To: Design
Subject: Sensing hand for the trials team

Our trials team tests stretchable sensor skins for clinics and takes its equipment to them. It needs a demonstration hand: an artificial right hand of adult size in a clear cosmetic glove that senses and feels warm, carried on a forearm and a stand. We will build ten a year.

**Use**
- One presenter runs it. It must hold a baseball or a cup of 0.15 kg, and point with the index finger.
- A grip is set in a second or two. It then stays as set with the supply off.
- The palm turns 90° either way from the middle and stays where it is put.
- Visitors touch it. It must not tip under a push of 4 N on a fingertip.

**Skin**
- It reads the bend of every finger and thumb joint, the pressure on every gripping face, and temperature and humidity.
- It is held at 37 °C in a room of 22 °C. If the control fails, it must stay under 50 °C in that room.
- The sensing films come to us flat and stand 30 % stretch.
- One digit's skin can be replaced without replacing the rest.

**Size and fit**
- From wrist to middle fingertip, fingers straight: at most 230 mm.
- Overall height: at most 520 mm. In every position it stays over a bench area of 250 x 250 mm.
- Mass: at most 3 kg.
- For harder trials it bolts to an optical table with M6 holes on a 25 mm grid.
- It runs from the team's plug supplies: 5 V, 3 A, with a 5.5 x 2.1 mm plug.

**Surroundings**
- Dry rooms, indoors. The forearm is on show too, in the house colours, black and gold.

# The design

**What the hand has to carry**

The ball weighs 1.5 N, so with a friction of 0.5 on each side about 1.5 N of squeeze holds it. The harder case is a visitor's push. With straight fingers the middle fingertip stands about 455 mm above the bench, so 4 N there gives 1.8 N·m at the base. Sideways on the longest finger it gives about 0.38 N·m at the knuckle, and on the thumb, at most 107 mm from the wrist's axis, about 0.43 N·m of twist.

**Motors or the presenter's fingers**

I size a tendon for 40 N. Pulling it 25 mm in one second takes 1 W. Motors for the five tendons, at half efficiency, would draw up to 10 W beside 7 W of skin heating, more than the 15 W supply, and each would still need a brake to hold with the power off. The presenter stands beside the hand anyway, so four sliders under the forearm pull the tendons. Thumb, index and middle finger have one each; ring and little finger share one. A single slider for everything would be simpler, but then the hand could not point.

Each carriage runs 38 mm long on a 4 mm steel rail. The paddle is pushed about 14 mm in front of the rail and the tendon pulls 7 mm behind it, so friction makes the push 1.3 to 1.5 times the pull: some 50 to 60 N for a full 40 N, and twice that where two tendons share a slider. A rack of 2.5 mm pitch and a sprung pawl hold the grip. Pressing the pawl's button lets the springs in the digits draw the slider back.

**Fingers that wrap round what they meet**

One tendon passes all the joints of a digit, so the segments close in turn on any shape. It is 0.6 mm braided line of 200 N. At a straight knuckle it passes about 3.4 mm from the pin: 40 N x 3.4 mm = 136 N·mm. Less 10.5 N·mm for the spring, that leaves about 1.5 N at the tip of the 86 mm middle finger.

Each joint is a tongue in a fork on a 3 mm steel pin. The tongue is two lugs of 1.6 mm with the return spring between them. The sideways push puts 380 / 7.6 = 50 N on a lug, which over 6.2 mm² beside the pin is 8 MPa. The spring, of 0.6 mm wire, gives 25 N·mm at 90°. A 25 g finger held level asks about 10 N·mm. The wire sees 32 x 25 / (π x 0.6³) = 1180 MPa, or 1290 MPa with the coil's curvature, so it has to be high-grade spring wire. The sloped end faces of the segments are the stops.

**Where the skin may cross a joint**

One glove over everything would be the natural choice, but the back of a finger lies 9.5 mm from the pin. A 90° bend adds 15 mm there, about 50 % between fixings 30 mm apart; the films stand 30 %. So the skin is twelve pieces, and only the fingers' end joints are crossed. They move from 11° to 35°. The sleeve is cut for 15°, so it gains 3.3 mm over 23 mm, or 14 %. Strain cells read these four joints, and gauges in the flanks read the other ten.

The pieces are buttoned over round-headed studs. The eleven sleeves are laser-cut from 1 mm silicone sheet, get their films while flat and need no tool. The glove is curved both ways, which sheet cannot follow, so it is cast 1.2 mm thick over its film in the only mould.

**Warmth with a ceiling**

Holding 37 °C takes about 0.15 mW/mm² on the glove and 0.20 on the sleeves. The heaters give 0.19 and 0.26 at full power. That is at the 4.3 V which the wiring leaves with all heaters on. Stuck on, a sleeve would rise by 0.26 / 0.20 x 15 = 20 K, to about 42 °C; if the full 5 V reached it, by 26 K, to about 48 °C. A master switch opens at 41 °C, and a thermal cut-out of 45 ± 3 °C lies against the palm.

**A wrist that turns and locks**

A brass tube of 15.96 mm turns in a reamed 16 mm bore in the forearm's column. The crossbar's key lies in a groove of the tube and keeps the hand in. A thumb screw bears on the floor of that groove: 600 N x 0.15 x (6.8 + 8.0) mm = 1.3 N·m against the 0.43 N·m push. A ball clicks every 30°.

The thumb also swings through 70° on a shoulder screw. A 98 N spring and a rubber washer hold it with 0.4 N·m; 4 N at its tip, 70 mm out, asks 0.28.

No skin or gauge crosses this swing, so it would go unread. A magnet of 5 x 3 mm is therefore glued into the thumb base, 7.8 mm off the axis, and a Hall sensor on the hand's board reads the direction of its field. The magnet gives 1.3 T x 59 mm³ / 4π = 6.1 T·mm³. At the sensor, 17 to 20 mm away, at least 6.1 / 19.6³ x 1.07 = 0.86 mT is left, and it turns by about 115° over the swing. The earth's 0.05 mT shifts that by 3°, or 2° of swing. The steel screw and spring beside the magnet are not in this sum, nor is the board's own steel screw 8 mm from the sensor, so each hand is calibrated over its swing.

**A forearm that carries and a forearm that shows**

The column is aluminium, 21 mm across. I estimate 0.1 mm of movement at the fingertip from it; printed nylon, some 40 times softer, would give about 4 mm. It carries the hand alone. The gold side plates, the strut and the thin rod only give the forearm its outline.

Without ballast the product weighs about 0.75 kg and would tip at 0.9 N·m even on feet at the edge of the allowed area. A steel plate of 200 x 200 x 6 mm adds 1.85 kg. With feet 88 mm out it holds to 2.6 x 9.81 x 0.088 = 2.2 N·m.

**Ten a year**

No steel tool pays. Palm, shells, segments, slider box and stand are printed in PA12 powder, which allows closed curves and inner channels without draft. Pin holes are reamed: 2.95 mm in the fork, 3.1 mm in the tongue. Column, wrist tube and strut pieces are turned, and the plate is laser-cut. Pins, rails, screws, inserts, magnet, cut-out, switch and films are bought.

**Wires and tendons through moving joints**

The skin's leads cross the ten joints that no skin covers on the pins' axes, so they bend without changing length. The thumb's leads run up the axis of its swing. Tendons and one twelve-way flat cable pass the wrist near its axis. Eight leads plug into a board under the back shell; a second board in the stand controls the heat.

**Building and opening it**

Carriages, rails and pawls go into the slider box first, then column, side plates and struts, then the stand. Digits are built complete with their skin and screwed into the palm. The hand is lowered into the column and the crossbar is fitted. Leads are plugged in, then back shell, glove and cuff close it. Then each tendon is wound on its cleat through the rear door, where slack is taken up later. Last, the second board and the steel plate close the stand from below.

**Check against the brief**

- Hand length: met, about 221 mm from the face on which the wrist turns.
- Height: met, about 455 mm with straight fingers.
- Bench area: met; the plate is 200 mm square and the thumb stays within 107 mm of the wrist's axis.
- Mass: met at an estimated 2.6 kg.
- Tipping: met, at about 4.9 N on the fingertip.
- Ball or cup of 0.15 kg: enough by calculation, as the thumb's tip presses with 125.5 / 54 = 2.3 N against the 1.5 N needed. Tendon friction, creep and the slip back to the next tooth are not counted; to be tested.
- Pointing: met.
- Setting time: to be tested.
- Grip held with the supply off: met, but in steps of 2.5 mm, about 9° at a knuckle.
- Palm: met, 90° each way, locked by the screw.
- Sensing: the thumb's swing is read by magnet and Hall sensor, enough by calculation; to be tested beside the steel screws and spring. The digits' other 14 joints are read, but from 11° to 15° the end joints' sleeves are slack; unless the cells prove to read there, the sleeves must be cut for 11°; pressure, temperature and humidity are met with 19 cells, 8 cells and 62 discs.
- Stretch: about 14 % on average, but not shown at its peak. Two stiff 6 mm discs lie in those 23 mm, so between them it could reach 3.3 / 11 = 30 %; the discs must move away from the joint. The stretch of the glove's flat film on its curved form is still to be worked out.
- 37 °C: to be tested.
- Under 50 °C on failure: missed where the skin is covered, and not assured in still air. There, which is to be tested, I calculate 42 °C with the heaters stuck on, and 48 °C at a full 5 V; a supply 5 % high would make it 51 °C. The cut-out feels only the palm, so a covered finger or back of the hand could run hotter unnoticed by it. Before release the heaters in the sleeves and on the back need heat protection of their own, which keeps them under 50 °C without the controller or the master switch; it has to be tested with finger and back covered and the heaters stuck on. Still to be worked out are a protector that opens in time and is thin enough for a sleeve, its places on each film, and how it cuts the current. The model does not yet contain this protection.
- Skin replaced by digit: met, but slow. The glove and back shell come off; for a finger, the knuckle is also unscrewed and its tendon slackened.
- Optical table: met, four 6.6 mm holes on a 150 mm square.
- Supply: met, about 7 W of 15 W.
- Ten a year: met, with one mould.
- Colours: met.

Three more weak spots stay open. A full grip needs a firm push, up to 120 N on the shared slider; if presenters can't manage that, ring and little finger need a slider each. The printed box and stand let the fingertip move an estimated 2 mm under the 4 N push. The forearm is open to dust and spills. The trials team has yet to say whether 2 mm disturbs it and whether cups are shown full; if so, box and stand need thicker walls, and the forearm a cover.

design.py (build123d, millimetres) builds the pieces and their assembly, and ends with product, the parts list, where each made piece names the folder of its shop programs. Its other words: bodies: what moves as one, the first standing still; joins: how the copies of a body hold; joints: a tree, each at 0 in the pose drawn; stops: copies that meet at the end of a range; couples: gears, screws, belts and cables; followers: pushed along until they touch; springs: their two ends; cables: drawn only; order: each copy with the way it comes from, and how far; show: about six seconds of the product at work; yearly: how many are made in a year; spec: the ratings, loads, sizes and flows of such a product; tools: tool points with their payload. Part 1 of 4:

FILE: design.py
"""Right prosthetic hand with a clear electronic skin, on a hand-worked forearm and a stand.

Four ratchet sliders pull five tendons, which close the digits against torsion springs.
The skin is wrapped on piece by piece; gauges in the digits' flanks read the joints that it doesn't cross, and a Hall sensor reads the thumb's swing. Its leads plug into a board in the palm.
The back of the hand faces -y, the thumb -x, and the forearm stands on the z axis.
"""
import math
from bisect import bisect
from collections import namedtuple
from functools import cache, cached_property
from itertools import accumulate

from build123d import *

# ---------------------------------------------------------------- general
WRIST_Z = 250                       # top of the cuff; heights in the hand count from here
GAP = 0.15                          # between printed pieces that don't move
SLIP, PRESS_FIT, GLUE = 0.3, 0.06, 0.2   # on the diameter: play of a pin in a printed or cut hole, oversize of one that is pressed in, and room for epoxy
FAR = 60                            # length of cuts that run right out of a piece
Screw = namedtuple("Screw", "name d length head_d head_h pilot clear")
SMALL = Screw("TAPPING 2.2x13", 2.2, 13, 4.2, 1.8, 1.7, 2.5)
LARGE = Screw("TAPPING 2.9x9.5", 2.9, 9.5, 5.5, 2.4, 2.2, 3.3)
LONG = Screw("TAPPING 2.9x16", 2.9, 16, 5.5, 2.4, 2.2, 3.3)
CAP = Screw("ISO4762 M3x5", 3, 5, 5.5, 3, 2.5, 3.3)              # set with thread lock
TUBE_SCREW = Screw("ISO7045 M2.5x8", 2.5, 8, 5, 2.1, 2.05, 2.9)  # set with thread lock
BOSS_D = 7

# ---------------------------------------------------------------- digits
# A segment stands on its inner pin: z along it, y toward the palm, x along the pin.
FINGER_BEND, THUMB_BEND = 15, 30
FULL_RANGE, END_RANGE, THUMB_RANGE = 90, 24, 60
END_STOP = 11                       # the end joint stays bent this much when the finger is open
ROOT_SLOPE, MIDDLE_SLOPE, TIP_SLOPE = -20, -40, -35   # lean of each segment's inner end face
FACE_OFFSET = 4                     # pin to the end faces, which are the stops
BACK = 9.5                          # pin to the back of a segment
FULLNESS = 3                        # of a digit's section: 2 would be an ellipse
EDGE_R, PAD_AT_FORK = 1.2, 5
ROOT_SWELL = 0.3                    # a root segment is so much fuller in its middle, where its sleeve lies, and leaner at its ends
PIN_D, PIN_LENGTH, PIN_TIGHT, PIN_FREE = 3, 14, 2.95, 3.1   # ISO 2338; the fork is reamed tight and the tongue free
TONGUE_W, TONGUE_R, FORK_W, FORK_R = 9.2, 3.5, 9.7, 5.8
CHANNEL_W, CHANNEL_PALM = 6, 5
TENDON_D, TENDON_Y = 0.6, 4                         # braided polyester line coated with PTFE, 200 N
NOTCH_W, LIP_DOWN, LIP_R = 2, 4.5, 1.5              # in a bent joint the tendon runs through a notch in the fork, over a round lip
BAR_W, BAR_H, BAR_HOLE = 3, 5, 1.2
BARS = {"Guide bar": (7.3, 10), "Short guide bar": (6.5, 17)}   # reach and mitre of the outer end, which stays just under the flank
BAR_SEAT, BAR_CHAMFER = 4.5, 0.3                    # the inner end lies on the floor of a blind pocket
WIRE_D, COIL_R, COILS, LEG = 0.6, 2.7, 8, 9         # return spring: 10.5 N mm in a straight joint, 25 N mm and 1290 MPa at 90 degrees
COIL_PITCH, PRELOAD = 0.62, 65                      # wire EN 10270-1 DH, stress relieved
FERRULE_D, FERRULE_LENGTH, KNOT_D = 2, 3, 2         # the tendon ends in a stopper knot, melted over, which bears on a ferrule
SKIN_LEAD_D, LEAD_FLOOR, LEAD_GROOVE_W = 1.2, 6.5, 2   # the skin's lead lies in a groove of the flank, and crosses each joint on its pin
LEAD_BEND_R, PAD_Z, PAD_ROOM = 6, 12, 4.8           # room for its bend round the pin, and for the solder joints on the film's pad
GAUGE, GAUGE_REACH = (0.9, 0.3, 4), (11, 8)         # a bend gauge lies beside the lead: its root is bonded in the inner piece, and its ribbon slides in the outer
KNUCKLE_W, KNUCKLE_D, KNUCKLE_DEPTH, SOCKET_GAP = 15, 14, 20, 0.25
FOLD_ROOM = 17.5                                    # the palm is cut away so far under a folded finger
KNUCKLE_STEP, KNUCKLE_SCREW = (4.2, -12.5), (4.2, 6.3, -16)   # the shank is set back so far that the screw's head lies under the palm

# length, width, depth on the palm side, lean of the inner end face, outer joint (lean of the next end face, open stop, range), height of the guide bar,
# and the flank that carries the skin's lead
Segment = namedtuple("Segment", "length width pad slope joint bar_z flank")
WIDE, NARROW = 16, 15
ROOT_JOINT, MIDDLE_JOINT, END_JOINT = (ROOT_SLOPE, 0, FULL_RANGE), (MIDDLE_SLOPE, 0, FULL_RANGE), (TIP_SLOPE, END_STOP, END_RANGE)
THUMB_ROOT_JOINT, THUMB_END_JOINT = (ROOT_SLOPE, 0, THUMB_RANGE), (TIP_SLOPE, 0, THUMB_RANGE)
SEGMENTS = {
    "Root segment": Segment(30, WIDE, 12.5, ROOT_SLOPE, MIDDLE_JOINT, 16, -1),
    "Long root segment": Segment(32, WIDE, 13.5, ROOT_SLOPE, MIDDLE_JOINT, 18, -1),
    "Short root segment": Segment(25, NARROW, 10, ROOT_SLOPE, MIDDLE_JOINT, 13, -1),
    "Middle segment": Segment(23, WIDE, 13, MIDDLE_SLOPE, END_JOINT, 14, -1),
    "Short middle segment": Segment(22, NARROW, 9.5, MIDDLE_SLOPE, END_JOINT, 13.5, -1),
    "Fingertip": Segment(26, WIDE, 11, TIP_SLOPE, None, 13, None),
    "Long fingertip": Segment(31, WIDE, 13, TIP_SLOPE, None, 18, None),
    "Short fingertip": Segment(25, NARROW, 9, TIP_SLOPE, None, 12, None),
    "Thumb segment": Segment(28, WIDE, 12, ROOT_SLOPE, THUMB_END_JOINT, 15, 1),
    "Thumb tip": Segment(26, WIDE, 11, TIP_SLOPE, None, 13, 1),
}
# knuckle pin; turn about the forearm, spread and lean; bend; segments
Digit = namedtuple("Digit", "at turn spread lean bend segments")
DIGITS = {
    "index": Digit((-32.5, -4, 113), -4, 3, -4, FINGER_BEND, ("Root segment", "Middle segment", "Fingertip")),
    "middle": Digit((-11, -8, 113), 1, 7, -4, FINGER_BEND, ("Long root segment", "Middle segment", "Long fingertip")),
    "ring": Digit((13, -7, 112), 2, 15, 0, FINGER_BEND, ("Root segment", "Middle segment", "Fingertip")),
    "little": Digit((34, -1, 107), -1, 18, -2, FINGER_BEND, ("Short root segment", "Short middle segment", "Short fingertip")),
    "thumb": Digit((-59, 10, 61), 35, -29, -25, THUMB_BEND, ("Thumb segment", "Thumb tip")),
}
FINGERS = ["index", "middle", "ring", "little"]

# ---------------------------------------------------------------- palm
# Rows of a lofted body: height, left, right, back, front, y of the widest line, fullness behind and in front, hollow of the palm.
PALM_ROWS = (
    (0, -27, 27, -27, 27, 0, 2, 2, 0),
    (9, -27, 27, -27, 27, 0, 2, 2, 0),
    (20, -27, 27, -27, 27, 0, 2, 2, 0),
    (31, -29, 29, -26.5, 25, -1, 2, 2.1, 1),
    (43, -32, 33.5, -26, 20, -2, 2.1, 2.4, 6),
    (55, -35.5, 39, -26, 15, -3, 2.1, 3, 10),
    (68, -40, 43.5, -25, 12, -3, 2.2, 3.2, 10.5),
    (80, -45, 44.5, -24, 11, -3, 2.3, 3.5, 10.5),
    (92, -47, 44, -22.5, 11, -3, 2.5, 4, 7.5),
    (104, -46, 44, -21, 10, -3, 2.7, 4, 4),
    (122, -41, 43, -18.5, 7, -3, 2.7, 4, 3),
)
CUP_W = 28                          # half width of the palm's hollow
KNUCKLE_LINE = ((-50, 111), (-10, 113.5), (50, 102))
PALM_WALL, PARTING_Y = 2.2, -3.6
BAND_H, SHELL_TOP = 20, 83                          # the back shell lies between wrist band and knuckle bar
RIDGES = ((-58, -50), (-18, -18), (14, 16), (38, 33), (64, 58))   # degrees from the middle of the back, at the wrist and at the knuckles
FACET_DEPTH, FACET = 1.6, (0, 0.7, 0.95, 1, 1, 1, 0.95, 0.7, 0)    # the hollow between two ridges
SHELL_SCREWS = ((-31, 62), (33, 75), (19, 27))
SHELL_SCREW_Y = PARTING_Y + 1.7
COMB_Z, COMB_TOP, COMB_PITCH, COMB_Y = 8, 15, 3.4, -4   # guide block over the wrist tube
FLOOR_RIB, FLOOR_RIB_ANGLES = 2.4, (30, 90, 150)    # they tie the comb and the wrist tube's socket to the band
LINER_D, LINER_BORE = 2, 1
TAIL_SLOT, TAIL_AT, TAIL_FLARE = (9, 2.4), (1, 3.2), 1.2   # the way of the arm's flat cable through the comb
CUTOUT, CUTOUT_AT = (7, 3.6, 15), (1, -0.1, 75)     # thermal cut-out, against the heated skin of the palm
HAND_BOARD, HAND_BOARD_HOLES, HAND_BOARD_AT = (46, 46), (38, 38), (0, -9, 57)   # under the back shell, behind the liners
HAND_BOARD_SCREWS = [(i * HAND_BOARD_HOLES[0] / 2, HAND_BOARD_AT[2] + j * HAND_BOARD_HOLES[1] / 2) for i in (-1, 1) for j in (-1, 1)]
SKIN_PLUGS = {"index": (-20.5, 7.3), "middle": (-7, 7.3), "ring": (7, 7.3), "little": (20.5, 7.3),
              "thumb": (-20.5, -7.3), "thenar": (-7, -7.3), "back": (7, -7.3), "palm": (20.5, -7.3)}
ARM_PLUG, CUTOUT_PLUG, SKIN_PLUG_H = (-1, -18), (10, -16.5), 3.9
PLUG_WAY, PLUG_WAY_Y, LEAD_WAY_Y = (13, 4), -5, -13   # straight slots that a lead's plug passes, a JST SUR of 12 ways, 11.8 x 2
THUMB_LEAD_WAY, GLOVE_LEAD_WAY = (-30.5, 72), (24, 13)   # such a slot behind the thumb, and the corner of a notch under the glove's seam

# ---------------------------------------------------------------- thumb base
SWING_AT, SWING_RANGE, SHELF_Z, SHELF_H = (-24, 13), 70, 24, 14
THENAR_ROWS = (
    (25, -49, -14, 3.5, 22.5, 13, 2.3, 2.3, 0),
    (29, -52, -13.5, 2, 23.5, 12, 2.3, 2.3, 0),
    (40, -58, -14, 1.5, 24, 12, 2.4, 2.4, 0),
    (47, -63, -22, 1, 23.5, 11, 2.5, 2.5, 0),
    (54, -67, -36, 0, 22, 10, 2.5, 2.5, 0),
    (61, -70, -45, -1, 20.5, 9, 2.5, 2.5, 0),
    (72, -72, -51, -2, 19, 8, 2.5, 2.5, 0),
)
RECESS_R, RECESS_TOP = 12.5, 81
PIVOT_D, PIVOT_LENGTH, PIVOT_HEAD, PIVOT_THREAD = 6.5, 20, (10, 4.5), (5, 9.5)   # ISO 7379
INSERT_D, INSERT_LENGTH, HUB_H = 6, 8, 9
FRICTION_D, FRICTION_T = 19, 1
LUG_R, LUG_ANGLE, LUG_H = (4.7, 8.7), (115, 175), 5  # the stop of the swing, on the shelf
PRESS_SPRING = dict(wire=1.5, outer=10, active_coils=3, free_length=13.6, fitted_length=10)   # 100 N, which hold the swing with 0.4 N m
SPRING_ROOM = 10.6
SWING_MAGNET, MAGNET_AT = (5, 3), (-30, 6.3, 38)    # it turns with the thumb base; the floor of its pocket: angle and distance about the swing's axis, and height
THUMB_LINER, LINER_BEND = ((-5.4, 0.3, 10), (-5.8, 0.5, 51), (-12.8, 5.3, 51)), 8   # it turns toward the axis of the swing
BASE_EYE = (-36, 12, 52)                            # where the tendon enters the thumb base
THENAR_PAD, THENAR_LEAD_WAY = (-50, 46), (-28, 21)   # x and z of the thenar film's pad; x and y of the end of its lead's open groove

# ---------------------------------------------------------------- skin
# The skin is soft silicone, 0.5 MPa. Its film, with the discs and cells, lies on its inner face under a thin seal coat.
SKIN, WRAP_R, SEAM = 1, 5.5, 0.4                    # the sleeves are cut from flat sheet, laminated flat and wrapped on; each band is closed on itself with silicone
GLOVE_T = 1.2                                       # the glove is curved both ways: its film is laid on a mandrel, and it is cast over that in one coat
STUD_NECK, STUD_HEAD, STUD_HOLE = 2.4, (3.6, 0.8), 2.3   # the skin is buttoned on: each of its holes is stretched over a round-headed nylon stud
STUD_ROOM = 2.6                                     # tracks keep so far from a stud's axis
FLANK_STUD, GLOVE_STUD_Z, GLOVE_STUD_EDGE = (-2.5, 18), (7, 32, 56), 4   # one on a flank of each segment, and three on each side of the glove's seam
THENAR_STUDS, THENAR_LAND = ((-42.5, 35), (-43, 51)), 4   # on both flanks of the thenar sleeve; how far they and its lands reach under it
GLOVE_SLACK = ((0, 0), (0, 0), (3, 0), (4, 0), (3, 0), (2, 0), (2, 0), (0, 2), (0, 7), (0, 7), (0, 4))   # left and right, at each row of the palm
GLOVE_HEM, GLOVE_LINE, GLOVE_LINE_Y, GLOVE_SLOPE = 0.5, ((-60, 118), (-5, 117), (60, 106)), -21, 35   # the upper hem falls toward the palm
GLOVE_BRIDGE = 1                                    # slack over the palm's hollow
GLOVE_SEAM = (4.5, 5.5)                             # the glove is one sheet, whose edges meet on the little finger's side
# A place on the glove is a height, and degrees from the middle of the back.
FOLDS, FOLD_R, FOLD_H = (((25, 18), (47, 15), (74, 14), (98, 15)), ((40, -9), (61, -10), (86, -9)), ((86, -28), (100, -23), (112, -21))), 2.5, 0.7
THENAR_CREST, THENAR_LEAN, THENAR_TWIST = (-52.2, 12.7, 29), 31, 4   # where the thenar sleeve lies on the ball of the thumb, and how it leans
THENAR_HALF, THENAR_R, THENAR_LOW = 11.6, 9.5, -6
THENAR_HEMS = {-1: (32, ((-39, 31), (-39, 50), (-45, 66), (-51, 68))), 1: (25, ((-39, 31), (-39, 52), (-45, 56)))}   # behind and on the palm side: end of the roll, corners
# The segments that a sleeve covers. For one over a fingertip: its depth there, and how far it runs past the tip.
Sleeve = namedtuple("Sleeve", "covers mouth past")
SLEEVES = {
    "Root sleeve": Sleeve(("Root segment",), None, None),
    "Long root sleeve": Sleeve(("Long root segment",), None, None),
    "Short root sleeve": Sleeve(("Short root segment",), None, None),
    "Thumb sleeve": Sleeve(("Thumb segment",), None, None),
    "Tip sleeve": Sleeve(("Middle segment", "Fingertip"), 7, 3),
    "Long tip sleeve": Sleeve(("Middle segment", "Long fingertip"), 11, 9),
    "Short tip sleeve": Sleeve(("Short middle segment", "Short fingertip"), 12, 11),
    "Thumb tip sleeve": Sleeve(("Thumb tip",), 8, 3),
}
SLEEVE_DROOP, TIP_HEM, FLANK_HEM = 3, 1.5, 6.5      # the back follows the fingertip down by so many degrees; only the bands are wrapped all round
ROOT_HEM = (3.5, 11)                                # on the back and the flank: the hem falls back
LAP, LAP_LIFT, LAP_FROM = (4.5, 11), 1.2, 2         # a root sleeve ends so far past the next pin; it flares, to be so far off so far before that pin
UNDER_LAP = (0.2, 11.5)                             # the hem of the tip sleeve, which slides under that flap
BAND_W, BAND_LAP = 5.5, 0.5                         # a band carries a pressure cell round each pad, and ends so far up the other flank
NECK_R = WRAP_R + 1                                 # a tip sleeve is bent over the end joint by a dart in each flank
PATCHES = {"Humidity sensor": 6, "Skin film": 6, "Pressure cell": 4, "Strain cell": 4, "Temperature cell": 4}   # diameters of the islands of a film, and of its pad
PATCH_T, SEAT_DEPTH, SEAT_PLAY, WINDOW_D = 0.15, 0.3, 0.2, 3.6   # each lies in a seat of the skin's inner face; a humidity disc looks out through a window
SENSOR_PITCH, SLEEVE_SENSOR_PITCH, SLEEVE_SENSOR_Z, SENSOR_TO_NECK = 16.5, 14, 8.5, 4.5
SENSOR_LOW, SENSOR_ANGLE = 13, 26                   # first row of humidity discs, and the column that the others count from
SENSOR_COLUMNS = (range(-2, 2), range(-3, 2), range(-3, 2), range(-3, 2), range(-3, 3), range(-3, 2))
THENAR_SENSORS = ((5, 11.5), (16, 20.5), (20, 7))   # in the blank: along the crest, and across it toward the back
BACK_PAD, PALM_PAD = (48, 88), (48, 130)            # each film ends in a pad of solder lands
GLOVE_CELLS = {"Pressure cell": ((87, 36), (73, 148), (88, 178)), "Temperature cell": ((54, 40), (54, 160))}
THENAR_CELLS = {"Pressure cell": ((5, -11), (14, -11)), "Temperature cell": ((14, 0),)}
TRACK_D, LOOP_R, LOOP_ARC, TRACK_PITCH = 0.25, 1.6, 250, 5.5   # the looped gold track of the heater
TRACK_MARGIN, TRACK_EDGE = 4, -80                   # to a stud or a hem of the glove, and the angle at which the thumb's opening begins
GLOVE_TRACKS, SLEEVE_TRACKS = range(-12, 8), range(-7, 7)
PALM_TRACKS, PALM_TRACK_ANGLE, PALM_TRACK_SPAN = range(-5, 1), 188, (23, 88)
GOLD_OHMS, FILM_VOLTS = 0.35, 4.3                   # a square of gold 70 nm thick; what fuse, switches, cut-out, plugs and cables leave of the supply
GLOVE_HEAT, SLEEVE_HEAT = 0.19e-3, 0.26e-3          # watts a square mm. 37 C in a room of 22 C takes 0.15e-3, and 0.2e-3 where the bare pads cool too

# ---------------------------------------------------------------- wrist
CUFF_TOP_R, CUFF_LOW_R, CUFF_H, CUFF_WALL = 24, 17.6, 28, 2
GROOVE_DOWN, GROOVE_DEEP = 10, 0.7  # the V groove round the cuff
BEAD_R = 1.1
BEAD_LINE = ((0, 31), (5, 32), (10, 30), (14, 24), (19, 16), (24, 12), (28, 11))   # under the top, degrees from the middle of the back
CUFF_SCREW_X, CUFF_SCREW_Y, CUFF_SCREW_Z, EAR_T = 16.6, 4.5, -7, 3
NECK_D, NECK_LOW, NECK_TOP = 26.5, 204.5, 234
TUBE_D, TUBE_PLAY, TUBE_BORE, TUBE_LOW, TUBE_TOP = 16, 0.04, 10.5, 208, 252   # it runs in grease, in a bore of 16 H7
BUSH_BORE, BUSH_LENGTH, BUSH_FLANGE = 8.8, 5, (13, 1.2)   # keeps the flat cable off the mouth of the tube as it turns
TUBE_SCREW_SEAT = 13.3
TUBE_GROOVE_D, TUBE_GROOVE_W, KEY_H, KEY_Y = 13.6, 4.8, 4.4, -4
WRIST_RANGE, DETENT_R, DETENT_STEP = 90, 10.6, 30
STOP_R, STOP_Z, SKIRT_H = 16.8, 230.5, (6, 3)       # a screw head on the neck, which a skirt of the palm frame meets
LOCK = Screw("DIN 464 knurled thumb screw M4 x 8", 4, 8, 16, 3.5, 3.3, 4.3)   # 600 N on the floor of the tube's groove hold the wrist with 1.3 N m
LOCK_COLLAR, LOCK_ANGLE, LOCK_PITCH, LOCK_OPEN = (8, 6), 110, 0.7, 180
BALL_D, DIMPLE, DIMPLE_FLANK = 3, 0.6, 35           # the ball sinks so far into a cone, whose flank is too flat to lock
DETENT_SPRING = dict(wire=0.4, outer=2.9, active_coils=9, free_length=12.2, fitted_length=8)
DETENT_HOLE = 3.1
CROSSBAR_W, CROSSBAR_D, CROSSBAR_H, CROSSBAR_Z = 36, 18.5, 7.4, 215.4
CROSSBAR_MARK = 4.6                 # the round ends of the panel in its front face
CROSSBAR_SCREW, NOTCH_R = (10.6, 3.5), 2.6   # each head lies in a notch of the neck

# ---------------------------------------------------------------- forearm
COLUMN_D, COLUMN_BORE, COLUMN_SLOT, SLOT_R, SLOT_Z = 21, 15.5, 10, 3.5, (140, 200)
COLUMN_TAIL_Y, REAMED_LOW = 5.8, 206.5
GUIDE_D, GUIDE_WALL, GUIDE_TOP = 8, 0.5, 202        # the gold tube in the column
STRUT_AT, ROD_AT, STRUT_LEAN = (19, -14, 211.8), (-9, -13, 211.3), 2.2
CONE_TIP_R, CONE_R, CONE_H, CONE_COLLAR_R, CONE_LENGTH = 3.2, 5.8, 11.5, 7, 14
BARREL_R, COLLAR_R, COLLAR_H, COLLAR_PITCH, BOWL_H, STEM_R, BARREL_LENGTH = 7.2, 9.5, 5.7, 22, 6, 5.2, 44
BOWL_R, STRUT_BAR_D = 10, 7
STRUT_D, STRUT_SEAT, CONE_PEG = 6, 10, 8            # peg and seats are knurled
ROD_D, ROD_HEAD_D, ROD_HEAD_H, ROD_PEG, ROD_PEG_H, ROD_EDGE = 3.6, 5, 10.5, 2, 1.7, 0.4
RAIL_T, WEB_T, RIM_W = 5, 2.4, 2.5
PLATE_IN, PLATE_LOW = 11.2, 132.3
HORN_SPINE = ((-PLATE_IN, 194.4), (-17.6, 194.4), (-18.4, PLATE_LOW), (-PLATE_IN, PLATE_LOW))
HORN_RAIL, RAIL_EDGE_R = ((-39, 181.7), (-34, 181.7), (-36.1, PLATE_LOW), (-41.1, PLATE_LOW)), 2
HORN_SWEEP = ((-35, 175.1), (-26, 175.2), (-18, 181))
HORN_WINDOW = ((-18.2, 165.5), (-35, 154.5), (-35.6, 138), (-18.6, 146))   # its lower part
SHIELD = ((PLATE_IN, 201), (22, 205.6), (27, 205.6), (28.8, 163.3), (37.5, 163.3), (39.8, PLATE_LOW), (PLATE_IN, PLATE_LOW))
SHIELD_MARK, SHIELD_MARK_D = (21.5, 199.5), 4       # a shallow round mark at the top of its panel
SHIELD_WINDOW = ((22, 155), (32.5, 155), (33.3, 138), (22, 138))
PLATE_SCREW_X, PLATE_SCREW_Z = 14.9, (139, 151)

# ---------------------------------------------------------------- slider box, stand and electrics
BOX_W, BOX_TOP_W, BOX_FRONT, BOX_REAR, BOX_R, BOX_WALL = 112, 86, -22, 14, 6, 3
BOX_SHOULDER, BOX_TOP, BOX_ROOF, BOX_END_X = 110, 132, 7, 46.5
COLUMN_SEAT, SOCKET_W, SOCKET_FLOOR, COLUMN_SCREW = 18, 28, 4, (12.8, 126)   # the column is bonded in its socket, and clocked by a screw from behind
BOX_SCREWS, BOX_PAD = [(x, y) for x in (-50.5, 50.5) for y in (-16.5, 8.5)], 6
DOOR, DOOR_HOLE, DOOR_Z, DOOR_R, DOOR_T = (98, 75), (94, 58), 75, 4, 2   # it lays comb and cleats open
DOOR_SCREWS = [(x, z) for x in (-24, 24) for z in (41.5, 108.5)]
SLIDER_PITCH = 24                   # a finger has 34 between the paddles of its neighbours
SLIDERS = {slider: (k - 1.5) * SLIDER_PITCH for k, slider in enumerate(("thumb", "index", "middle", "ring and little"))}
FINGER_STROKE, THUMB_STROKE, SLIDER_LOW = 25, 15, 41.8   # a finger takes up 21.4 of tendon and the thumb 12.1; the rest stretches it and presses the grip
CARRIAGE, CARRIAGE_PLAY = (20, 6.8, 38), 0.3        # so long on its rail that the push is 1.3 to 1.5 times the tendon's pull
PADDLE_W, PADDLE_H, PADDLE_OUT, PADDLE_LIP = 14, 7, 13, 1.5
RAIL_D, RAIL_LENGTH, RAIL_FIT = 4, 75, 4.1
TOOTH_PITCH, TOOTH_H, TOOTH_CREST, TOOTH_SLOPE, TEETH = 2.5, 1.4, 0.3, 15, 12   # the rack on a carriage; its faces look at the pawl's shaft
THUMB_TEETH = 5                     # the thumb's carriage stands so many teeth lower than the others
PAWL_AT, PAWL_HUB_R, PAWL_LIFT, PAWL_SHAFT = (-24, 95), 3.4, 7, (3, 96)
BUTTON, BUTTON_T, BUTTON_SPRING_Z = (9, 24), 4.5, 19   # the pawl's tail, from its shaft; it is pressed to let go
PAWL_SPRING, PAWL_POCKET = dict(wire=0.35, outer=4, active_coils=7, free_length=11, fitted_length=9), 2.5   # 0.9 N, and 1.9 N when lifted
CLEAT_X, CLEAT_Z, CLEAT_D, CLEAT_W, CLEAT_TURNS = 5.5, 5, 7, 2.6, 5   # a tendon is wound round a post, and a washer squeezes its turns
CLEAT_INSERT, WASHER_D, WASHER_BORE, WASHER_T = (4, 4), 9, 3.2, 0.8   # ISO 7093 M3
BOX_COMB_Z, BOX_COMB_T, BOX_COMB_Y, COMB_HOLE, MOUTH_D = 81.5, 3.5, -8, 3, 6
STAND, STAND_R, STAND_TOP, STAND_WALL, SPIGOT_H = (124, 112), 26, 35, 2.2, 2
FOOT_H, BASE_W, BASE_T = 3, 200, 6                  # the steel plate bears a push of 5 N on a fingertip
BENCH_HOLE, BENCH_PITCH = 6.6, 150                  # for harder trials it is bolted to an optical table: M6 on a grid of 25
BASE_SCREWS = [(x, y) for x in (-56.5, 56.5) for y in (-26, 26)]
FEET = [(x, y) for x in (-88, 88) for y in (-88, 88)]
BENCH_HOLES = [(i * BENCH_PITCH / 2, j * BENCH_PITCH / 2) for i in (-1, 1) for j in (-1, 1)]
BOARD, BOARD_T, BOARD_AT, BOARD_HOLES = (84, 52), 1.6, (0, -24, 25.5), (76, 44)
SWITCH_AT, JACK_X, DATA_X, PORT_Z = (-24, 34), 20, 0, 20.5
TAIL_HOLE, TAIL_HOLE_Y = (12, 3), 7.5
TIE_POST, TIE_W, TIE_T, TIE_ROOM = (9, 2.4, 18), 2.5, 1, 1.3   # the flat cable is tied to a post beside its hole
BASE_HOLE, BOARD_HOLE, BOARD_R = 3.5, 3.2, 3
BOARD_SCREWS = [(BOARD_AT[0] + i * BOARD_HOLES[0] / 2, BOARD_AT[1] + j * BOARD_HOLES[1] / 2) for i in (-1, 1) for j in (-1, 1)]
BOARD_PLUGS = {"supply": (28, 14), "arm": (0, 21), "data": (-28, 14)}
SUPPLY_VOLTS, TAIL_WAYS, TAIL_PITCH = 5, 12, 0.5
PLUG_H, LEAD_Z, LEAD_D, THIN_LEAD_D, DATA_LEAD_D, TAIL_T = 9, 11.5, 1.2, 1, 2, 0.3
SWITCH_BODY, SWITCH_TAB, JACK_D, DATA_D, SOCKET_LENGTH = (19, 12.7, 11), 3.5, 8, 6, 13

BASE_TOP = FOOT_H + BASE_T
POST_Y = TAIL_HOLE_Y - TAIL_HOLE[1] / 2
COLUMN_LOW = BOX_TOP - COLUMN_SEAT
MOUTH_Z = COLUMN_LOW - SOCKET_FLOOR
RAIL_Y = BOX_FRONT + BOX_WALL + CARRIAGE_PLAY + CARRIAGE[1] / 2
HAND = Pos(0, 0, WRIST_Z)
UP = (Align.CENTER, Align.CENTER, Align.MIN)
DOWN = (Align.CENTER, Align.CENTER, Align.MAX)


# ================================================================ sculpted bodies
def sin(degrees):
    return math.sin(math.radians(degrees))


def cos(degrees):
    return math.cos(math.radians(degrees))


def tan(degrees):
    return math.tan(math.radians(degrees))


def blend(rows, run, s):
    """The row at s, on curves that pass through the rows (which stand at run) and never overshoot them."""
    def rate(k):
        return [(b - a) / (run[k + 1] - run[k]) for a, b in zip(rows[k], rows[k + 1])]

    def slope(k):
        before, after = rate(max(k - 1, 0)), rate(min(k, len(rows) - 2))
        return [2 * p * q / (p + q) if p * q > 0 else 0 for p, q in zip(before, after)]

    k = min(max(bisect(run, s) - 1, 0), len(rows) - 2)
    h = run[k + 1] - run[k]
    t = (s - run[k]) / h
    return tuple((1 + 2 * t) * (1 - t) ** 2 * a + t * (1 - t) ** 2 * h * p + t * t * (3 - 2 * t) * b + t * t * (t - 1) * h * q
                 for a, b, p, q in zip(rows[k], rows[k + 1], slope(k), slope(k + 1)))


def row_at(rows, z):
    return blend(rows, [row[0] for row in rows], z)


def girth_point(row, angle, grow=0):
    """The point of a row's outline at an angle from the middle of the back toward +x."""
    z, left, right, back, front, mid, n_back, n_front, cup = row
    u, v = sin(angle), -cos(angle)
    n, depth = (n_front, front - mid) if v > 0 else (n_back, mid - back)
    r = (abs(u) ** n + abs(v) ** n) ** (-1 / n)
    x = (left + right) / 2 + ((right - left) / 2 + grow) * r * u
    hollow = cup * math.exp(-(x / CUP_W) ** 2) * max(v, 0) ** 2
    return Vector(x, mid + (depth + grow) * r * v - hollow, z)


def girth(row, grow=0, count=24):
    points = [girth_point(row, 180 + 360 * k / count, grow) for k in range(count)]
    return Wire([Edge.make_spline(points, periodic=True, parameters=list(range(count + 1)))])


@cache
def body(rows, grow=0, count=18):
    """A smooth solid along z through the rows, lofted at even steps; grow swells it all round."""
    run = [0, *accumulate(math.hypot(b[0] - a[0], max(abs(q - p) for p, q in zip(a[1:5], b[1:5]))) for a, b in zip(rows, rows[1:]))]
    return Solid.make_loft([girth(blend(rows, run, run[-1] * k / (count - 1)), grow) for k in range(count)])


def slab(x=(-2 * FAR, 2 * FAR), y=(-2 * FAR, 2 * FAR), z=(-2 * FAR, 3 * FAR)):
    return Solid.make_box(x[1] - x[0], y[1] - y[0], z[1] - z[0], Plane((x[0], y[0], z[0])))


def rod(a, b, d, before=0, beyond=0):
    """A cylinder from a to b, lengthened at either end."""
    a, way = Vector(a), Vector(b) - Vector(a)
    return Solid.make_cylinder(d / 2, way.length + before + beyond, Plane(a - way.normalized() * before, z_dir=way))


def sector(r, angle, z):
    """A piece of a ring about the z axis."""
    with BuildPart() as part:
        with BuildSketch(Plane.XZ.rotated((0, 0, angle[0]))):
            Polygon((r[0], z[0]), (r[1], z[0]), (r[1], z[1]), (r[0], z[1]), align=None)
        revolve(axis=Axis.Z, revolution_arc=angle[1] - angle[0])
    return part.part


@cache
def under_arc(line, low):
    """All that lies above low and under an arc across the hand."""
    with BuildPart() as part:
        with BuildSketch(Plane.XZ):
            with BuildLine():
                ThreePointArc(*line)
                Polyline(line[-1], (line[-1][0], low), (line[0][0], low), line[0])
            make_face()
        extrude(amount=2 * FAR, both=True)
    return part.part


def spot(place, *point):
    return (place * Pos(*point)).position


def facing(at, way):
    """A place at this point whose z looks that way."""
    return Plane(at, z_dir=way).location


def heading(place, *way):
    return spot(place, *way) - place.position


# ================================================================ digits
def knuckle_place(name):
    digit = DIGITS[name]
    return Pos(digit.at) * Rot(Z=-digit.turn) * Rot(Y=digit.spread) * Rot(X=-digit.lean)


@cache
def segment_places(name):
    """Each segment of a digit with its place in the hand."""
    place, out = knuckle_place(name), []
    for piece in DIGITS[name].segments:
        place = place * Rot(X=-DIGITS[name].bend)
        out.append((piece, place))
        place = place * Pos(Z=SEGMENTS[piece].length)
    return out


def face_point(lean, along):
    """(y, z) on an end face that leans toward the palm, measured from the foot of the pin."""
    return FACE_OFFSET * sin(lean) + along * cos(lean), FACE_OFFSET * cos(lean) - along * sin(lean)


@cache
def beyond_gable(joint, half_width, reach=25, shelf=False):
    """What lies beyond a fork's two stop faces. Their ridge is rounded, to clear the next segment as it turns."""
    slope, stop, span = joint
    first, last = slope + stop, slope + stop + span
    ridge = face_point(first, FACE_OFFSET * tan(span / 2))
    back, palm = face_point(first, -reach), face_point(last, FOLD_ROOM if shelf else reach)
    with BuildPart() as part:
        with BuildSketch(Plane.YZ) as side:
            Polygon(back, ridge, palm, (FAR, palm[1]), (FAR, FAR), (back[0], FAR), align=None)
            fillet(side.vertices().sort_by_distance((*ridge, 0))[0], FACE_OFFSET + 0.4 / (1 / cos(span / 2) - 1))
        extrude(amount=half_width, both=True)
    return part.part


@cache
def fork_room():
    """Slot for the next tongue, pin hole, the channel for spring leg and tendon, and the tendon's notch."""
    with BuildPart() as part:
        with BuildSketch(Plane.YZ):
            Circle(FORK_R)
        extrude(amount=FORK_W / 2, both=True)
        add(channel(-LEG - 2, FORK_R))
        add(rod((KNUCKLE_W, 0, 0), (-KNUCKLE_W, 0, 0), PIN_TIGHT))
        with BuildSketch(Plane.YZ) as notch:
            Polygon((0, -LEG), (CHANNEL_PALM, -LEG), (CHANNEL_PALM, -LIP_DOWN), (FOLD_ROOM, -LIP_DOWN), (FOLD_ROOM, FORK_R), (0, FORK_R), align=None)
            fillet(notch.vertices().sort_by_distance((CHANNEL_PALM, -LIP_DOWN, 0))[0], LIP_R)
        extrude(amount=NOTCH_W / 2, both=True)
    return part.part


def channel(low, high):
    return slab((-CHANNEL_W / 2, CHANNEL_W / 2), (-COIL_R - WIRE_D / 2, CHANNEL_PALM), (low, high))


@cache
def lead_room(flank, low, high, d):
    """The groove for the skin's lead in a flank, from low to a round room at high."""
    with BuildPart() as part:
        with BuildSketch(Plane.YZ.offset(flank * LEAD_FLOOR)):
            with Locations((0, high)):
                Circle(d / 2)
                Rectangle(LEAD_GROOVE_W, high - low, align=(Align.CENTER, Align.MAX))
        extrude(amount=flank * WIDE / 2)
    return part.part


def is_root(size):
    return size.slope == ROOT_SLOPE


def segment_rows(size):
    half, full = size.width / 2, (0, FULLNESS, FULLNESS, 0)
    if size.joint:
        swell = ROOT_SWELL * is_root(size)
        return ((-7, 0.4 - half, half - 0.4, swell - BACK, size.pad - 5, *full), (size.bar_z - 1, -half - swell, half + swell, -BACK - swell, size.pad, *full),
                (size.length + 7, swell - half, half - swell, swell - BACK, PAD_AT_FORK, *full))
    rows = [(-7, -half, half, -BACK, size.pad, *full), (size.bar_z - 3, -half, half, -BACK, size.pad, *full)]
    nose_z, nose_y = rows[-1][0], -4
    for along, girth_left in ((0.3, 0.96), (0.55, 0.85), (0.75, 0.69), (0.9, 0.49), (0.97, 0.3), (1, 0.1)):
        n = FULLNESS - (FULLNESS - 2) * along
        rows.append((nose_z + along * (size.length - nose_z), -half * girth_left ** 0.8, half * girth_left ** 0.8,
                     nose_y + (-BACK - nose_y) * girth_left ** 0.6, nose_y + (size.pad - nose_y) * girth_left, nose_y * (1 - girth_left), n, n, 0))
    return tuple(rows)


def flare(size):
    """How fast the sleeve of a root segment widens."""
    return LAP_LIFT / (size.length - LAP_FROM - ROOT_HEM[0]) * is_root(size)


def stud_place(size):
    """On the inner face of a segment's sleeve, on the side of the lead."""
    side, (y, z) = size.flank or -1, FLANK_STUD
    return facing((side * (size.width / 2 + flare(size) * (z - ROOT_HEM[0])), y, z), (side, 0, -flare(size)))


@cache
def stud(skin, root):
    """Reaches so far under the inner face of a skin of this thickness."""
    with BuildPart() as part:
        with Locations((0, 0, skin + GAP)):
            Cylinder(STUD_HEAD[0] / 2, STUD_HEAD[1], align=UP)
        fillet(part.faces().sort_by(Axis.Z)[-1].edges(), STUD_HEAD[1] - 0.1)
        add(rod((0, 0, -root), (0, 0, skin + GAP), STUD_NECK))
    return part.part


def segment(size):
    """A wedge-shaped finger segment: a tongue at its inner end, and a fork or a rounded tip at the outer."""
    inner_face = Plane((0, *face_point(size.slope, 0)), x_dir=(1, 0, 0), z_dir=(0, sin(size.slope), cos(size.slope)))
    with BuildPart() as part:
        add(body(segment_rows(size), count=7 if size.joint else 16))
        split(bisect_by=inner_face)
        if size.joint:
            add(Pos(Z=size.length) * beyond_gable(size.joint, size.width), mode=Mode.SUBTRACT)
        ends = [face for face in part.faces() if face.geom_type != GeomType.BSPLINE and face.area > 10]
        fillet([edge for face in ends for edge in face.edges() if edge.geom_type == GeomType.BSPLINE], EDGE_R)
        with BuildSketch(Plane.YZ):
            Circle(TONGUE_R)
            Rectangle(2 * TONGUE_R, FACE_OFFSET + 1, rotation=-size.slope, align=(Align.CENTER, Align.MIN))
        extrude(amount=TONGUE_W / 2, both=True)
        add(rod((-TONGUE_W, 0, 0), (TONGUE_W, 0, 0), PIN_FREE), mode=Mode.SUBTRACT)
        spring_room = slab((-CHANNEL_W / 2, CHANNEL_W / 2), (-FORK_R, FORK_R), (-FORK_R, FORK_R))
        add(spring_room.split(inner_face, Keep.BOTTOM), mode=Mode.SUBTRACT)
        add(channel(-FORK_R, size.length if size.joint else size.bar_z), mode=Mode.SUBTRACT)
        if size.joint:
            add(Pos(Z=size.length) * fork_room(), mode=Mode.SUBTRACT)
        else:  # the tendon is fed in through the pad; its ferrule and knot lie in this hole
            add(rod((0, TENDON_Y, size.bar_z), (0, TENDON_Y, size.length), KNOT_D + 1), mode=Mode.SUBTRACT)
        with Locations((-BAR_SEAT, TENDON_Y, size.bar_z)):
            Box(size.width, BAR_W + GAP, BAR_H + GAP, align=(Align.MIN, Align.CENTER, Align.CENTER), mode=Mode.SUBTRACT)
        if size.flank:
            add(lead_room(size.flank, 0, PAD_Z, PAD_ROOM), mode=Mode.SUBTRACT)
        if is_root(size):
            add(lead_room(size.flank, PAD_Z, size.length, 2 * LEAD_BEND_R), mode=Mode.SUBTRACT)
        add(stud_place(size) * stud(SKIN, 2.5))
    return part.part


def make_root_segment():
    return segment(SEGMENTS["Root segment"])


def make_long_root_segment():
    return segment(SEGMENTS["Long root segment"])


def make_short_root_segment():
    return segment(SEGMENTS["Short root segment"])


def make_middle_segment():
    return segment(SEGMENTS["Middle segment"])


def make_short_middle_segment():
    return segment(SEGMENTS["Short middle segment"])


def make_fingertip():
    return segment(SEGMENTS["Fingertip"])


def make_long_fingertip():
    return segment(SEGMENTS["Long fingertip"])


def make_short_fingertip():
    return segment(SEGMENTS["Short fingertip"])


def make_thumb_segment():
    return segment(SEGMENTS["Thumb segment"])


def make_thumb_tip():
    return segment(SEGMENTS["Thumb tip"])


@cache
def knuckle_shank(gap=0):
    """With a gap it is the socket; the shank seats on its end, and the screw draws it against the step."""
    with BuildPart() as part:
        with BuildSketch(Plane.XY.offset(-KNUCKLE_DEPTH)):
            RectangleRounded(KNUCKLE_W + 2 * gap, KNUCKLE_D + 2 * gap, 2)
        extrude(amount=KNUCKLE_DEPTH + 3 * FACE_OFFSET)
        add(slab(y=(KNUCKLE_STEP[0], FAR), z=(-FAR, KNUCKLE_STEP[1] - gap)), mode=Mode.SUBTRACT)
    return part.part


def make_knuckle():
    """The fork at a finger's root; its shank plugs into the palm frame."""
    with BuildPart() as part:
        add(knuckle_shank())
        chamfer(part.faces().sort_by(Axis.Z)[0].edges(), 0.6)
        add(beyond_gable(ROOT_JOINT, KNUCKLE_W), mode=Mode.SUBTRACT)
        add(fork_room(), mode=Mode.SUBTRACT)
        add(lead_room(-1, -KNUCKLE_DEPTH, 0, 2 * LEAD_BEND_R), mode=Mode.SUBTRACT)
        add(rod((0, 0, -KNUCKLE_DEPTH), (0, TENDON_Y - 1, -LEG - 2), LINER_D - 0.4, 1, 1), mode=Mode.SUBTRACT)
        x, y, z = KNUCKLE_SCREW
        add(rod((x, y, z), (x, y - SMALL.length - 1, z), SMALL.pilot), mode=Mode.SUBTRACT)
    return part.part


def guide_bar(reach, mitre):
    slant = BAR_W / 2 * tan(mitre)
    with BuildPart() as part:
        with BuildSketch():
            Polygon((-BAR_SEAT, -BAR_W / 2), (reach + slant, -BAR_W / 2), (reach - slant, BAR_W / 2), (-BAR_SEAT, BAR_W / 2), align=None)
        extrude(amount=BAR_H / 2, both=True)
        Hole(BAR_HOLE / 2)
        chamfer(part.edges().filter_by(GeomType.CIRCLE), BAR_CHAMFER)
    return part.part


def make_guide_bar():
    return guide_bar(*BARS["Guide bar"])


def make_short_guide_bar():
    return guide_bar(*BARS["Short guide bar"])


def spring_leg(bend, outer):
    """Root and tip of a return spring's leg, about the pin, in the frame of the fork."""
    x = COIL_PITCH * (COILS + bend / 360) / 2
    place, x, reach = (Rot(X=-bend), -x, LEG) if outer else (Rot(), x, -LEG)
    return spot(place, x, -COIL_R, 0), spot(place, x, -COIL_R, reach)


def return_spring(bend):
    with BuildPart() as part:
        with BuildSketch(Plane.YZ):
            Circle(COIL_R + COIL_PITCH / 2)
            Circle(COIL_R - COIL_PITCH / 2, mode=Mode.SUBTRACT)
        extrude(amount=COIL_PITCH * (COILS + 1 + bend / 360) / 2, both=True)
        add([rod(*spring_leg(bend, outer), WIRE_D) for outer in (False, True)])
    return part.part


def make_finger_spring():
    return return_spring(FINGER_BEND)


def make_thumb_spring():
    return return_spring(THUMB_BEND)


# ================================================================ palm
def liner_ends(name):
    if name == "thumb":  # up to its bend
        return Vector(THUMB_LINER[0]), Vector(THUMB_LINER[1])
    low = Vector((FINGERS.index(name) - 1.5) * COMB_PITCH, COMB_Y, COMB_Z + 2)
    return low, spot(knuckle_place(name), 0, 0, -KNUCKLE_DEPTH - 0.5)


@cache
def thumb_way(d):
    """A round rod along the thumb's liner."""
    with BuildPart() as part:
        with BuildLine() as way:
            FilletPolyline(*THUMB_LINER, radius=LINER_BEND)
        with BuildSketch(Plane(THUMB_LINER[0], z_dir=Vector(THUMB_LINER[1]) - THUMB_LINER[0])):
            Circle(d / 2)
        sweep(path=way.wire())
    return part.part


@cache
def thumb_recess(grow=0):
    """The hollow in which the ball of the thumb swings."""
    r = RECESS_R + grow
    with BuildPart() as part:
        with BuildSketch(Plane.XY.offset(SHELF_Z - grow)):
            with Locations((SWING_AT[0] + r, SWING_AT[1] - r)):
                RectangleRounded(FAR, FAR, r, align=(Align.MAX, Align.MIN))
        extrude(amount=RECESS_TOP - SHELF_Z + 2 * grow)
        fillet(part.faces().sort_by(Axis.Z)[-1].edges(), r - 3)
    return part.part


def plug_way(finger):
    """From the floor of a knuckle's socket straight down to the room under the back shell; a side slot leads the wires over to the knuckle's groove."""
    place = knuckle_place(finger)
    with BuildPart() as part:
        with BuildSketch(Plane(place).offset(-KNUCKLE_DEPTH)):
            with Locations((0, PLUG_WAY_Y)):
                RectangleRounded(*PLUG_WAY, 1)
            SlotCenterPoint((-LEAD_FLOOR, PLUG_WAY_Y / 2), (-LEAD_FLOOR, 0), LEAD_GROOVE_W + 0.4)
        extrude(amount=-plug_way_length(finger))
    return part.part


def plug_way_length(finger):
    place = knuckle_place(finger)
    return (spot(place, -PLUG_WAY[0] / 2, 0, -KNUCKLE_DEPTH).Z - SHELL_TOP + 2) / heading(place, 0, 0, 1).Z


def stop_skirt():
    """Hangs round the neck; at each end of the wrist's range one of its ends lies against the stop screw's head."""
    (down, up), angle = SKIRT_H, (WRIST_RANGE - 90, 270 - WRIST_RANGE)
    with BuildPart() as part:
        add([sector((NECK_D / 2 - 0.5, STOP_R), angle, (0.4, up)), sector((NECK_D / 2 + 0.4, STOP_R), angle, (-down, up))])
        add([Rot(Z=at) * slab((-CAP.head_d / 2, CAP.head_d / 2), (-FAR, 0)) for at in (-WRIST_RANGE, WRIST_RANGE)], mode=Mode.SUBTRACT)
    return part.part

def make_palm_frame():
    """Wrist band, palm and knuckle bar in one; the back shell closes the window between band and bar."""
    spigot_low, bend, outlet = NECK_TOP - WRIST_Z, *map(Vector, THUMB_LINER[1:])
    with BuildPart() as room:
        add(body(PALM_ROWS, -PALM_WALL))
        add(slab(z=(PALM_WALL, SHELL_TOP)), mode=Mode.INTERSECT)
        add(thumb_recess(PALM_WALL), mode=Mode.SUBTRACT)
        Cylinder(TUBE_D / 2 + 3, COMB_TOP, align=UP, mode=Mode.SUBTRACT)
        for angle in FLOOR_RIB_ANGLES:
            Box(FAR, FLOOR_RIB, COMB_TOP, rotation=(0, 0, angle), align=UP, mode=Mode.SUBTRACT)
        add(rod((*SWING_AT, 0), (*SWING_AT, SHELF_Z), 2 * INSERT_D), mode=Mode.SUBTRACT)
        add([rod((x, PARTING_Y - 1, z), (x, FAR, z), LARGE.head_d + 4) for x, z in SHELL_SCREWS], mode=Mode.SUBTRACT)
        add([rod((x, PARTING_Y - 1, z), (x, FAR, z), BOSS_D - 1) for x, z in HAND_BOARD_SCREWS], mode=Mode.SUBTRACT)
        with Locations(CUTOUT_AT):
            Box(*(side + 4 for side in CUTOUT), mode=Mode.SUBTRACT)
        with BuildSketch(Plane(bend, x_dir=outlet - bend, z_dir=(0, 0, 1)).offset(3)):  # block round the bend of the thumb's liner
            SlotCenterPoint((LINER_BEND / 2, 0), (0, 0), LINER_D + 3.5)
        extrude(amount=-LINER_BEND - 5, mode=Mode.SUBTRACT)
    with BuildPart() as part:
        add(body(PALM_ROWS))
        add(under_arc(KNUCKLE_LINE, -1), mode=Mode.INTERSECT)
        fillet(part.faces().sort_by(Axis.Z)[-1].edges(), 3)
        # shelf under the thumb
        with Locations((*SWING_AT, SHELF_Z)):
            Cone(INSERT_D / 2 + 1, FRICTION_D / 2 + 0.5, SHELF_H, align=DOWN)
        add(room.part, mode=Mode.SUBTRACT)
        add(slab(y=(-FAR, PARTING_Y), z=(BAND_H, SHELL_TOP)), mode=Mode.SUBTRACT)
        add(thumb_recess(), mode=Mode.SUBTRACT)
        # posts of the board
        board_y = HAND_BOARD_AT[1]
        add([rod((x, board_y, z), (x, PARTING_Y, z), BOSS_D - 1) for x, z in HAND_BOARD_SCREWS])
        add([rod((x, board_y, z), (x, board_y + LARGE.length - 1, z), LARGE.pilot) for x, z in HAND_BOARD_SCREWS], mode=Mode.SUBTRACT)
        with Locations((*SWING_AT, SHELF_Z)):
            Cylinder(INSERT_D / 2, INSERT_LENGTH, align=DOWN, mode=Mode.SUBTRACT)
            Cylinder(PIVOT_THREAD[0] / 2 + 0.2, PIVOT_THREAD[1] + 1, align=DOWN, mode=Mode.SUBTRACT)
            add(sector(LUG_R, LUG_ANGLE, (-1, LUG_H)))
        # a socket for each knuckle, and room for its finger to fold
        for name in FINGERS:
            place = knuckle_place(name)
            add(place * knuckle_shank(SOCKET_GAP), mode=Mode.SUBTRACT)
            add(place * Pos(0, -0.3, -0.3) * beyond_gable(ROOT_JOINT, WIDE / 2 + 4, shelf=True), mode=Mode.SUBTRACT)
            add(place * screw_room(KNUCKLE_SCREW, (0, 1, 0), SMALL, 3), mode=Mode.SUBTRACT)
        # spigot with the detent ring, the skirt of the stop, and two ears that the cuff is screwed to
        Cylinder(NECK_D / 2, -spigot_low, align=DOWN)
        with BuildSketch(Plane.XZ):
            with Locations((0, 1)):
                RectangleRounded(2 * CUFF_SCREW_X + 5, 4 - CUFF_SCREW_Z, 1, align=(Align.CENTER, Align.MAX))
            with Locations((-CUFF_SCREW_X, CUFF_SCREW_Z), (CUFF_SCREW_X, CUFF_SCREW_Z)):
                Circle(SMALL.clear / 2, mode=Mode.SUBTRACT)
        extrude(amount=EAR_T / 2, both=True)
        add(rod((0, 0, CUFF_SCREW_Z), (0, -TUBE_SCREW_SEAT, CUFF_SCREW_Z), BOSS_D))
        add(rod((0, 0, CUFF_SCREW_Z), (0, -FAR, CUFF_SCREW_Z), TUBE_SCREW.clear), mode=Mode.SUBTRACT)
        add(rod((0, 0, spigot_low), (0, 0, TUBE_TOP - WRIST_Z), TUBE_D + GLUE), mode=Mode.SUBTRACT)
        Cylinder(TUBE_D / 2 - 1, COMB_Z, align=UP, mode=Mode.SUBTRACT)
        apex = DIMPLE + BALL_D / 2 * (1 / cos(DIMPLE_FLANK) - 1)
        with Locations((0, 0, spigot_low)):
            with PolarLocations(DETENT_R, 2 * WRIST_RANGE // DETENT_STEP + 1, 90 - WRIST_RANGE, 2 * WRIST_RANGE, endpoint=True):
                Cone(apex / tan(DIMPLE_FLANK), (apex - DIMPLE - 0.1) / tan(DIMPLE_FLANK), DIMPLE + 0.1, align=UP, mode=Mode.SUBTRACT)
        add(Pos(Z=spigot_low) * stop_skirt())
        # ways for tendons, the flat cable and the skin's leads
        add([rod(*liner_ends(name), LINER_D + SLIP, beyond=3) for name in FINGERS], mode=Mode.SUBTRACT)
        add([rod(low, low.add((high - low).normalized()), LINER_BORE + SLIP, before=4) for low, high in map(liner_ends, DIGITS)], mode=Mode.SUBTRACT)
        add([thumb_way(LINER_D + SLIP), rod(outlet, outlet + (outlet - bend) / 2, LINER_BORE + SLIP, before=0.3)], mode=Mode.SUBTRACT)
        for z, flare in ((COMB_Z, TAIL_FLARE), (COMB_Z + 3 * TAIL_FLARE, 0), (COMB_TOP, 0)):
            with BuildSketch(Plane((*TAIL_AT, z))):
                SlotOverall(*(side + 2 * flare for side in TAIL_SLOT))
        loft(ruled=True, mode=Mode.SUBTRACT)
        add([plug_way(finger) for finger in FINGERS], mode=Mode.SUBTRACT)
        with BuildSketch(Plane.XZ.offset(-PARTING_Y)):
            with Locations(THUMB_LEAD_WAY):
                RectangleRounded(*PLUG_WAY, 1)
        extrude(amount=PARTING_Y - SWING_AT[1], mode=Mode.SUBTRACT)
        add(slab((GLOVE_LEAD_WAY[0], FAR), (PARTING_Y, GLOVE_LEAD_WAY[1]), (BACK_PAD[0] - PAD_ROOM / 2, BACK_PAD[0] + PAD_ROOM / 2)), mode=Mode.SUBTRACT)
        x, y, z = CUTOUT_AT
        add(slab((x - CUTOUT[0] / 2 - 0.1, x + CUTOUT[0] / 2 + 0.1), (y - CUTOUT[1] / 2, FAR), (z - CUTOUT[2] / 2 - 3, z + CUTOUT[2] / 2 + 0.1)), mode=Mode.SUBTRACT)
        add(rod((x, y - 1, z - CUTOUT[2] / 2), (x, y - 3, z - CUTOUT[2]), 3.5), mode=Mode.SUBTRACT)
        add([screw_room((x, SHELL_SCREW_Y, z), (0, 1, 0), LARGE, 3) for x, z in SHELL_SCREWS], mode=Mode.SUBTRACT)
        add([skin_place(glove_form(), at) * stud(GLOVE_T, PALM_WALL - 0.5) for at in glove_form().studs])
    return part.part


def screw_room(at, way, screw, grip):
    """Counterbore and clearance hole for a screw whose head sits at this point and looks that way."""
    at, way = Vector(at), Vector(way)
    return rod(at, at + way * FAR, screw.head_d + 0.5).fuse(rod(at - way * grip, at + way, screw.clear))


def shell_section(z):
    """The back shell across the hand: hollow facets between the ridges, which die out toward both ends."""
    row, share, edge = row_at(PALM_ROWS, z), (z - BAND_H) / (SHELL_TOP - BAND_H), 100
    depth = FACET_DEPTH * sin(180 * share ** 1.3) ** 0.6
    bounds = (-edge, *(low + (high - low) * share for low, high in RIDGES), edge)
    edges = []
    for a, b in zip(bounds, bounds[1:]):
        hollow = depth * (0.3 if edge in (-a, b) else 1)
        points = [girth_point(row, a + (b - a) * k / (len(FACET) - 1), -hollow * sunk) for k, sunk in enumerate(FACET)]
        edges.append(Edge.make_spline(points, parameters=list(range(len(points)))))
    inner = [girth_point(row, angle, -PALM_WALL - depth * 0.7) for angle in range(edge, -edge - 1, -10)]
    return Wire([*edges, Edge.make_line(edges[-1] @ 1, inner[0]), Edge.make_spline(inner, parameters=list(range(len(inner)))), Edge.make_line(inner[-1], edges[0] @ 0)])


def make_back_shell():
    low, high, count = BAND_H + GAP, SHELL_TOP - GAP, 10
    with BuildPart() as bosses:
        add([rod((x, PARTING_Y, z), (x, -FAR, z), BOSS_D) for x, z in SHELL_SCREWS])
        add(body(PALM_ROWS, 0.2 - PALM_WALL), mode=Mode.INTERSECT)
        add([rod((x, 0, z), (x, PARTING_Y - LARGE.length, z), LARGE.pilot) for x, z in SHELL_SCREWS], mode=Mode.SUBTRACT)
    with BuildPart() as part:
        add(Solid.make_loft([shell_section(low + (high - low) * k / (count - 1)) for k in range(count)]))
        add(slab(y=(PARTING_Y, FAR)), mode=Mode.SUBTRACT)
        add(bosses.part)
    return part.part


def magnet_place():
    """On the floor of the magnet's pocket in the thumb base, looking outward."""
    return Pos(*SWING_AT) * radial(*MAGNET_AT)


def make_thumb_base():
    """The ball of the thumb: a hub on the palm's shelf, and the fork of the thumb's knuckle."""
    place, hub_low, skin = knuckle_place("thumb"), SHELF_Z + FRICTION_T, thenar_form()
    with BuildPart() as part:
        add(body(THENAR_ROWS))
        add([skin_place(skin, at) * stud(SKIN, THENAR_LAND) for at in skin.studs])
        for kind, land in patch_places(skin):
            add(land * rod((0, 0, -THENAR_LAND), (0, 0, 0), PATCHES[kind]))
            add(land * rod((0, 0, 0), (0, 0, SKIN), PATCHES[kind] + SEAM), mode=Mode.SUBTRACT)
        add(place * beyond_gable(THUMB_ROOT_JOINT, 25, 16), mode=Mode.SUBTRACT)
        add(place * fork_room(), mode=Mode.SUBTRACT)
        add(rod(BASE_EYE, spot(place, 0, TENDON_Y - 1, -LEG), LINER_D + 0.4, before=8), mode=Mode.SUBTRACT)
        add(magnet_place() * rod((0, 0, 0), (0, 0, 2 * SWING_MAGNET[1]), SWING_MAGNET[0] + GLUE), mode=Mode.SUBTRACT)
        add(place * lead_room(1, -GAUGE_REACH[0] - 1, 0, 2 * LEAD_BEND_R), mode=Mode.SUBTRACT)
        with BuildSketch(Plane.XZ.offset(-THENAR_LEAD_WAY[1])):  # room for the thenar film's pad, and the groove of its lead
            with Locations(THENAR_PAD):
                Circle(PAD_ROOM / 2)
                Rectangle(THENAR_LEAD_WAY[0] - THENAR_PAD[0], LEAD_GROOVE_W, align=(Align.MIN, Align.CENTER))
        extrude(amount=-PAD_ROOM, mode=Mode.SUBTRACT)
        with Locations((*SWING_AT, hub_low)):
            Cylinder((PIVOT_D + SLIP) / 2, FAR, align=UP, mode=Mode.SUBTRACT)
            with Locations((0, 0, HUB_H)):
                Cylinder(SPRING_ROOM / 2, FAR, align=UP, mode=Mode.SUBTRACT)
            with Locations((0, 0, PIVOT_LENGTH - FRICTION_T - 0.5)):
                Cone(SPRING_ROOM / 2 + 5, SPRING_ROOM / 2 + 8, 12, align=UP, mode=Mode.SUBTRACT)
            add(sector((LUG_R[0] - SLIP, LUG_R[1] + SLIP), (LUG_ANGLE[0] - 0.3, LUG_ANGLE[1] + SWING_RANGE + 0.3), (0, LUG_H - FRICTION_T + 0.5)), mode=Mode.SUBTRACT)
    return part.part


WASHER_R, WASHER_ANGLE = ((PIVOT_D + SLIP) / 2, FRICTION_D / 2), (LUG_ANGLE[1] + 1, LUG_ANGLE[0] + 359)


def make_friction_washer():
    """An open ring: the shelf's lug stands in its gap and keeps it from turning."""
    return sector(WASHER_R, WASHER_ANGLE, (0, FRICTION_T))


# ================================================================ skin
# Each piece is the silicone cover of a sensor film. point_at(along, across, out) lies so far out from its inner face.
# patches: the places of the film's islands; studs: those of its holes; joint: where along it a second segment begins; seat: the depth of the islands' seats.
Form = namedtuple("Form", "point_at thickness patches studs blank joint seat", defaults=(None, math.inf, SEAT_DEPTH))
GLOVE_ROWS = tuple((z, left - a, right + b, *rest, max(cup - GLOVE_BRIDGE, 0)) for (z, left, right, *rest, cup), (a, b) in zip(PALM_ROWS, GLOVE_SLACK))


def glove_point(z, angle, out=GLOVE_T):
    return girth_point(row_at(GLOVE_ROWS, z), angle, out)


def angle_after(z, angle, distance):
    """The angle that lies so far round the glove from this one."""
    step = math.copysign(1, distance)
    while distance * step > 0:
        span = (glove_point(z, angle + step) - glove_point(z, angle)).length
        angle, distance = angle + step * min(1, abs(distance) / span), distance - step * span
    return angle


def normal(point_at, along, across, step=0.2):
    return (point_at(along, across + step) - point_at(along, across - step)).cross(point_at(along + step, across) - point_at(along - step, across)).normalized()


def skin_place(form, at):
    """On the inner face, looking outward."""
    return facing(form.point_at(*at, 0), normal(form.point_at, *at))
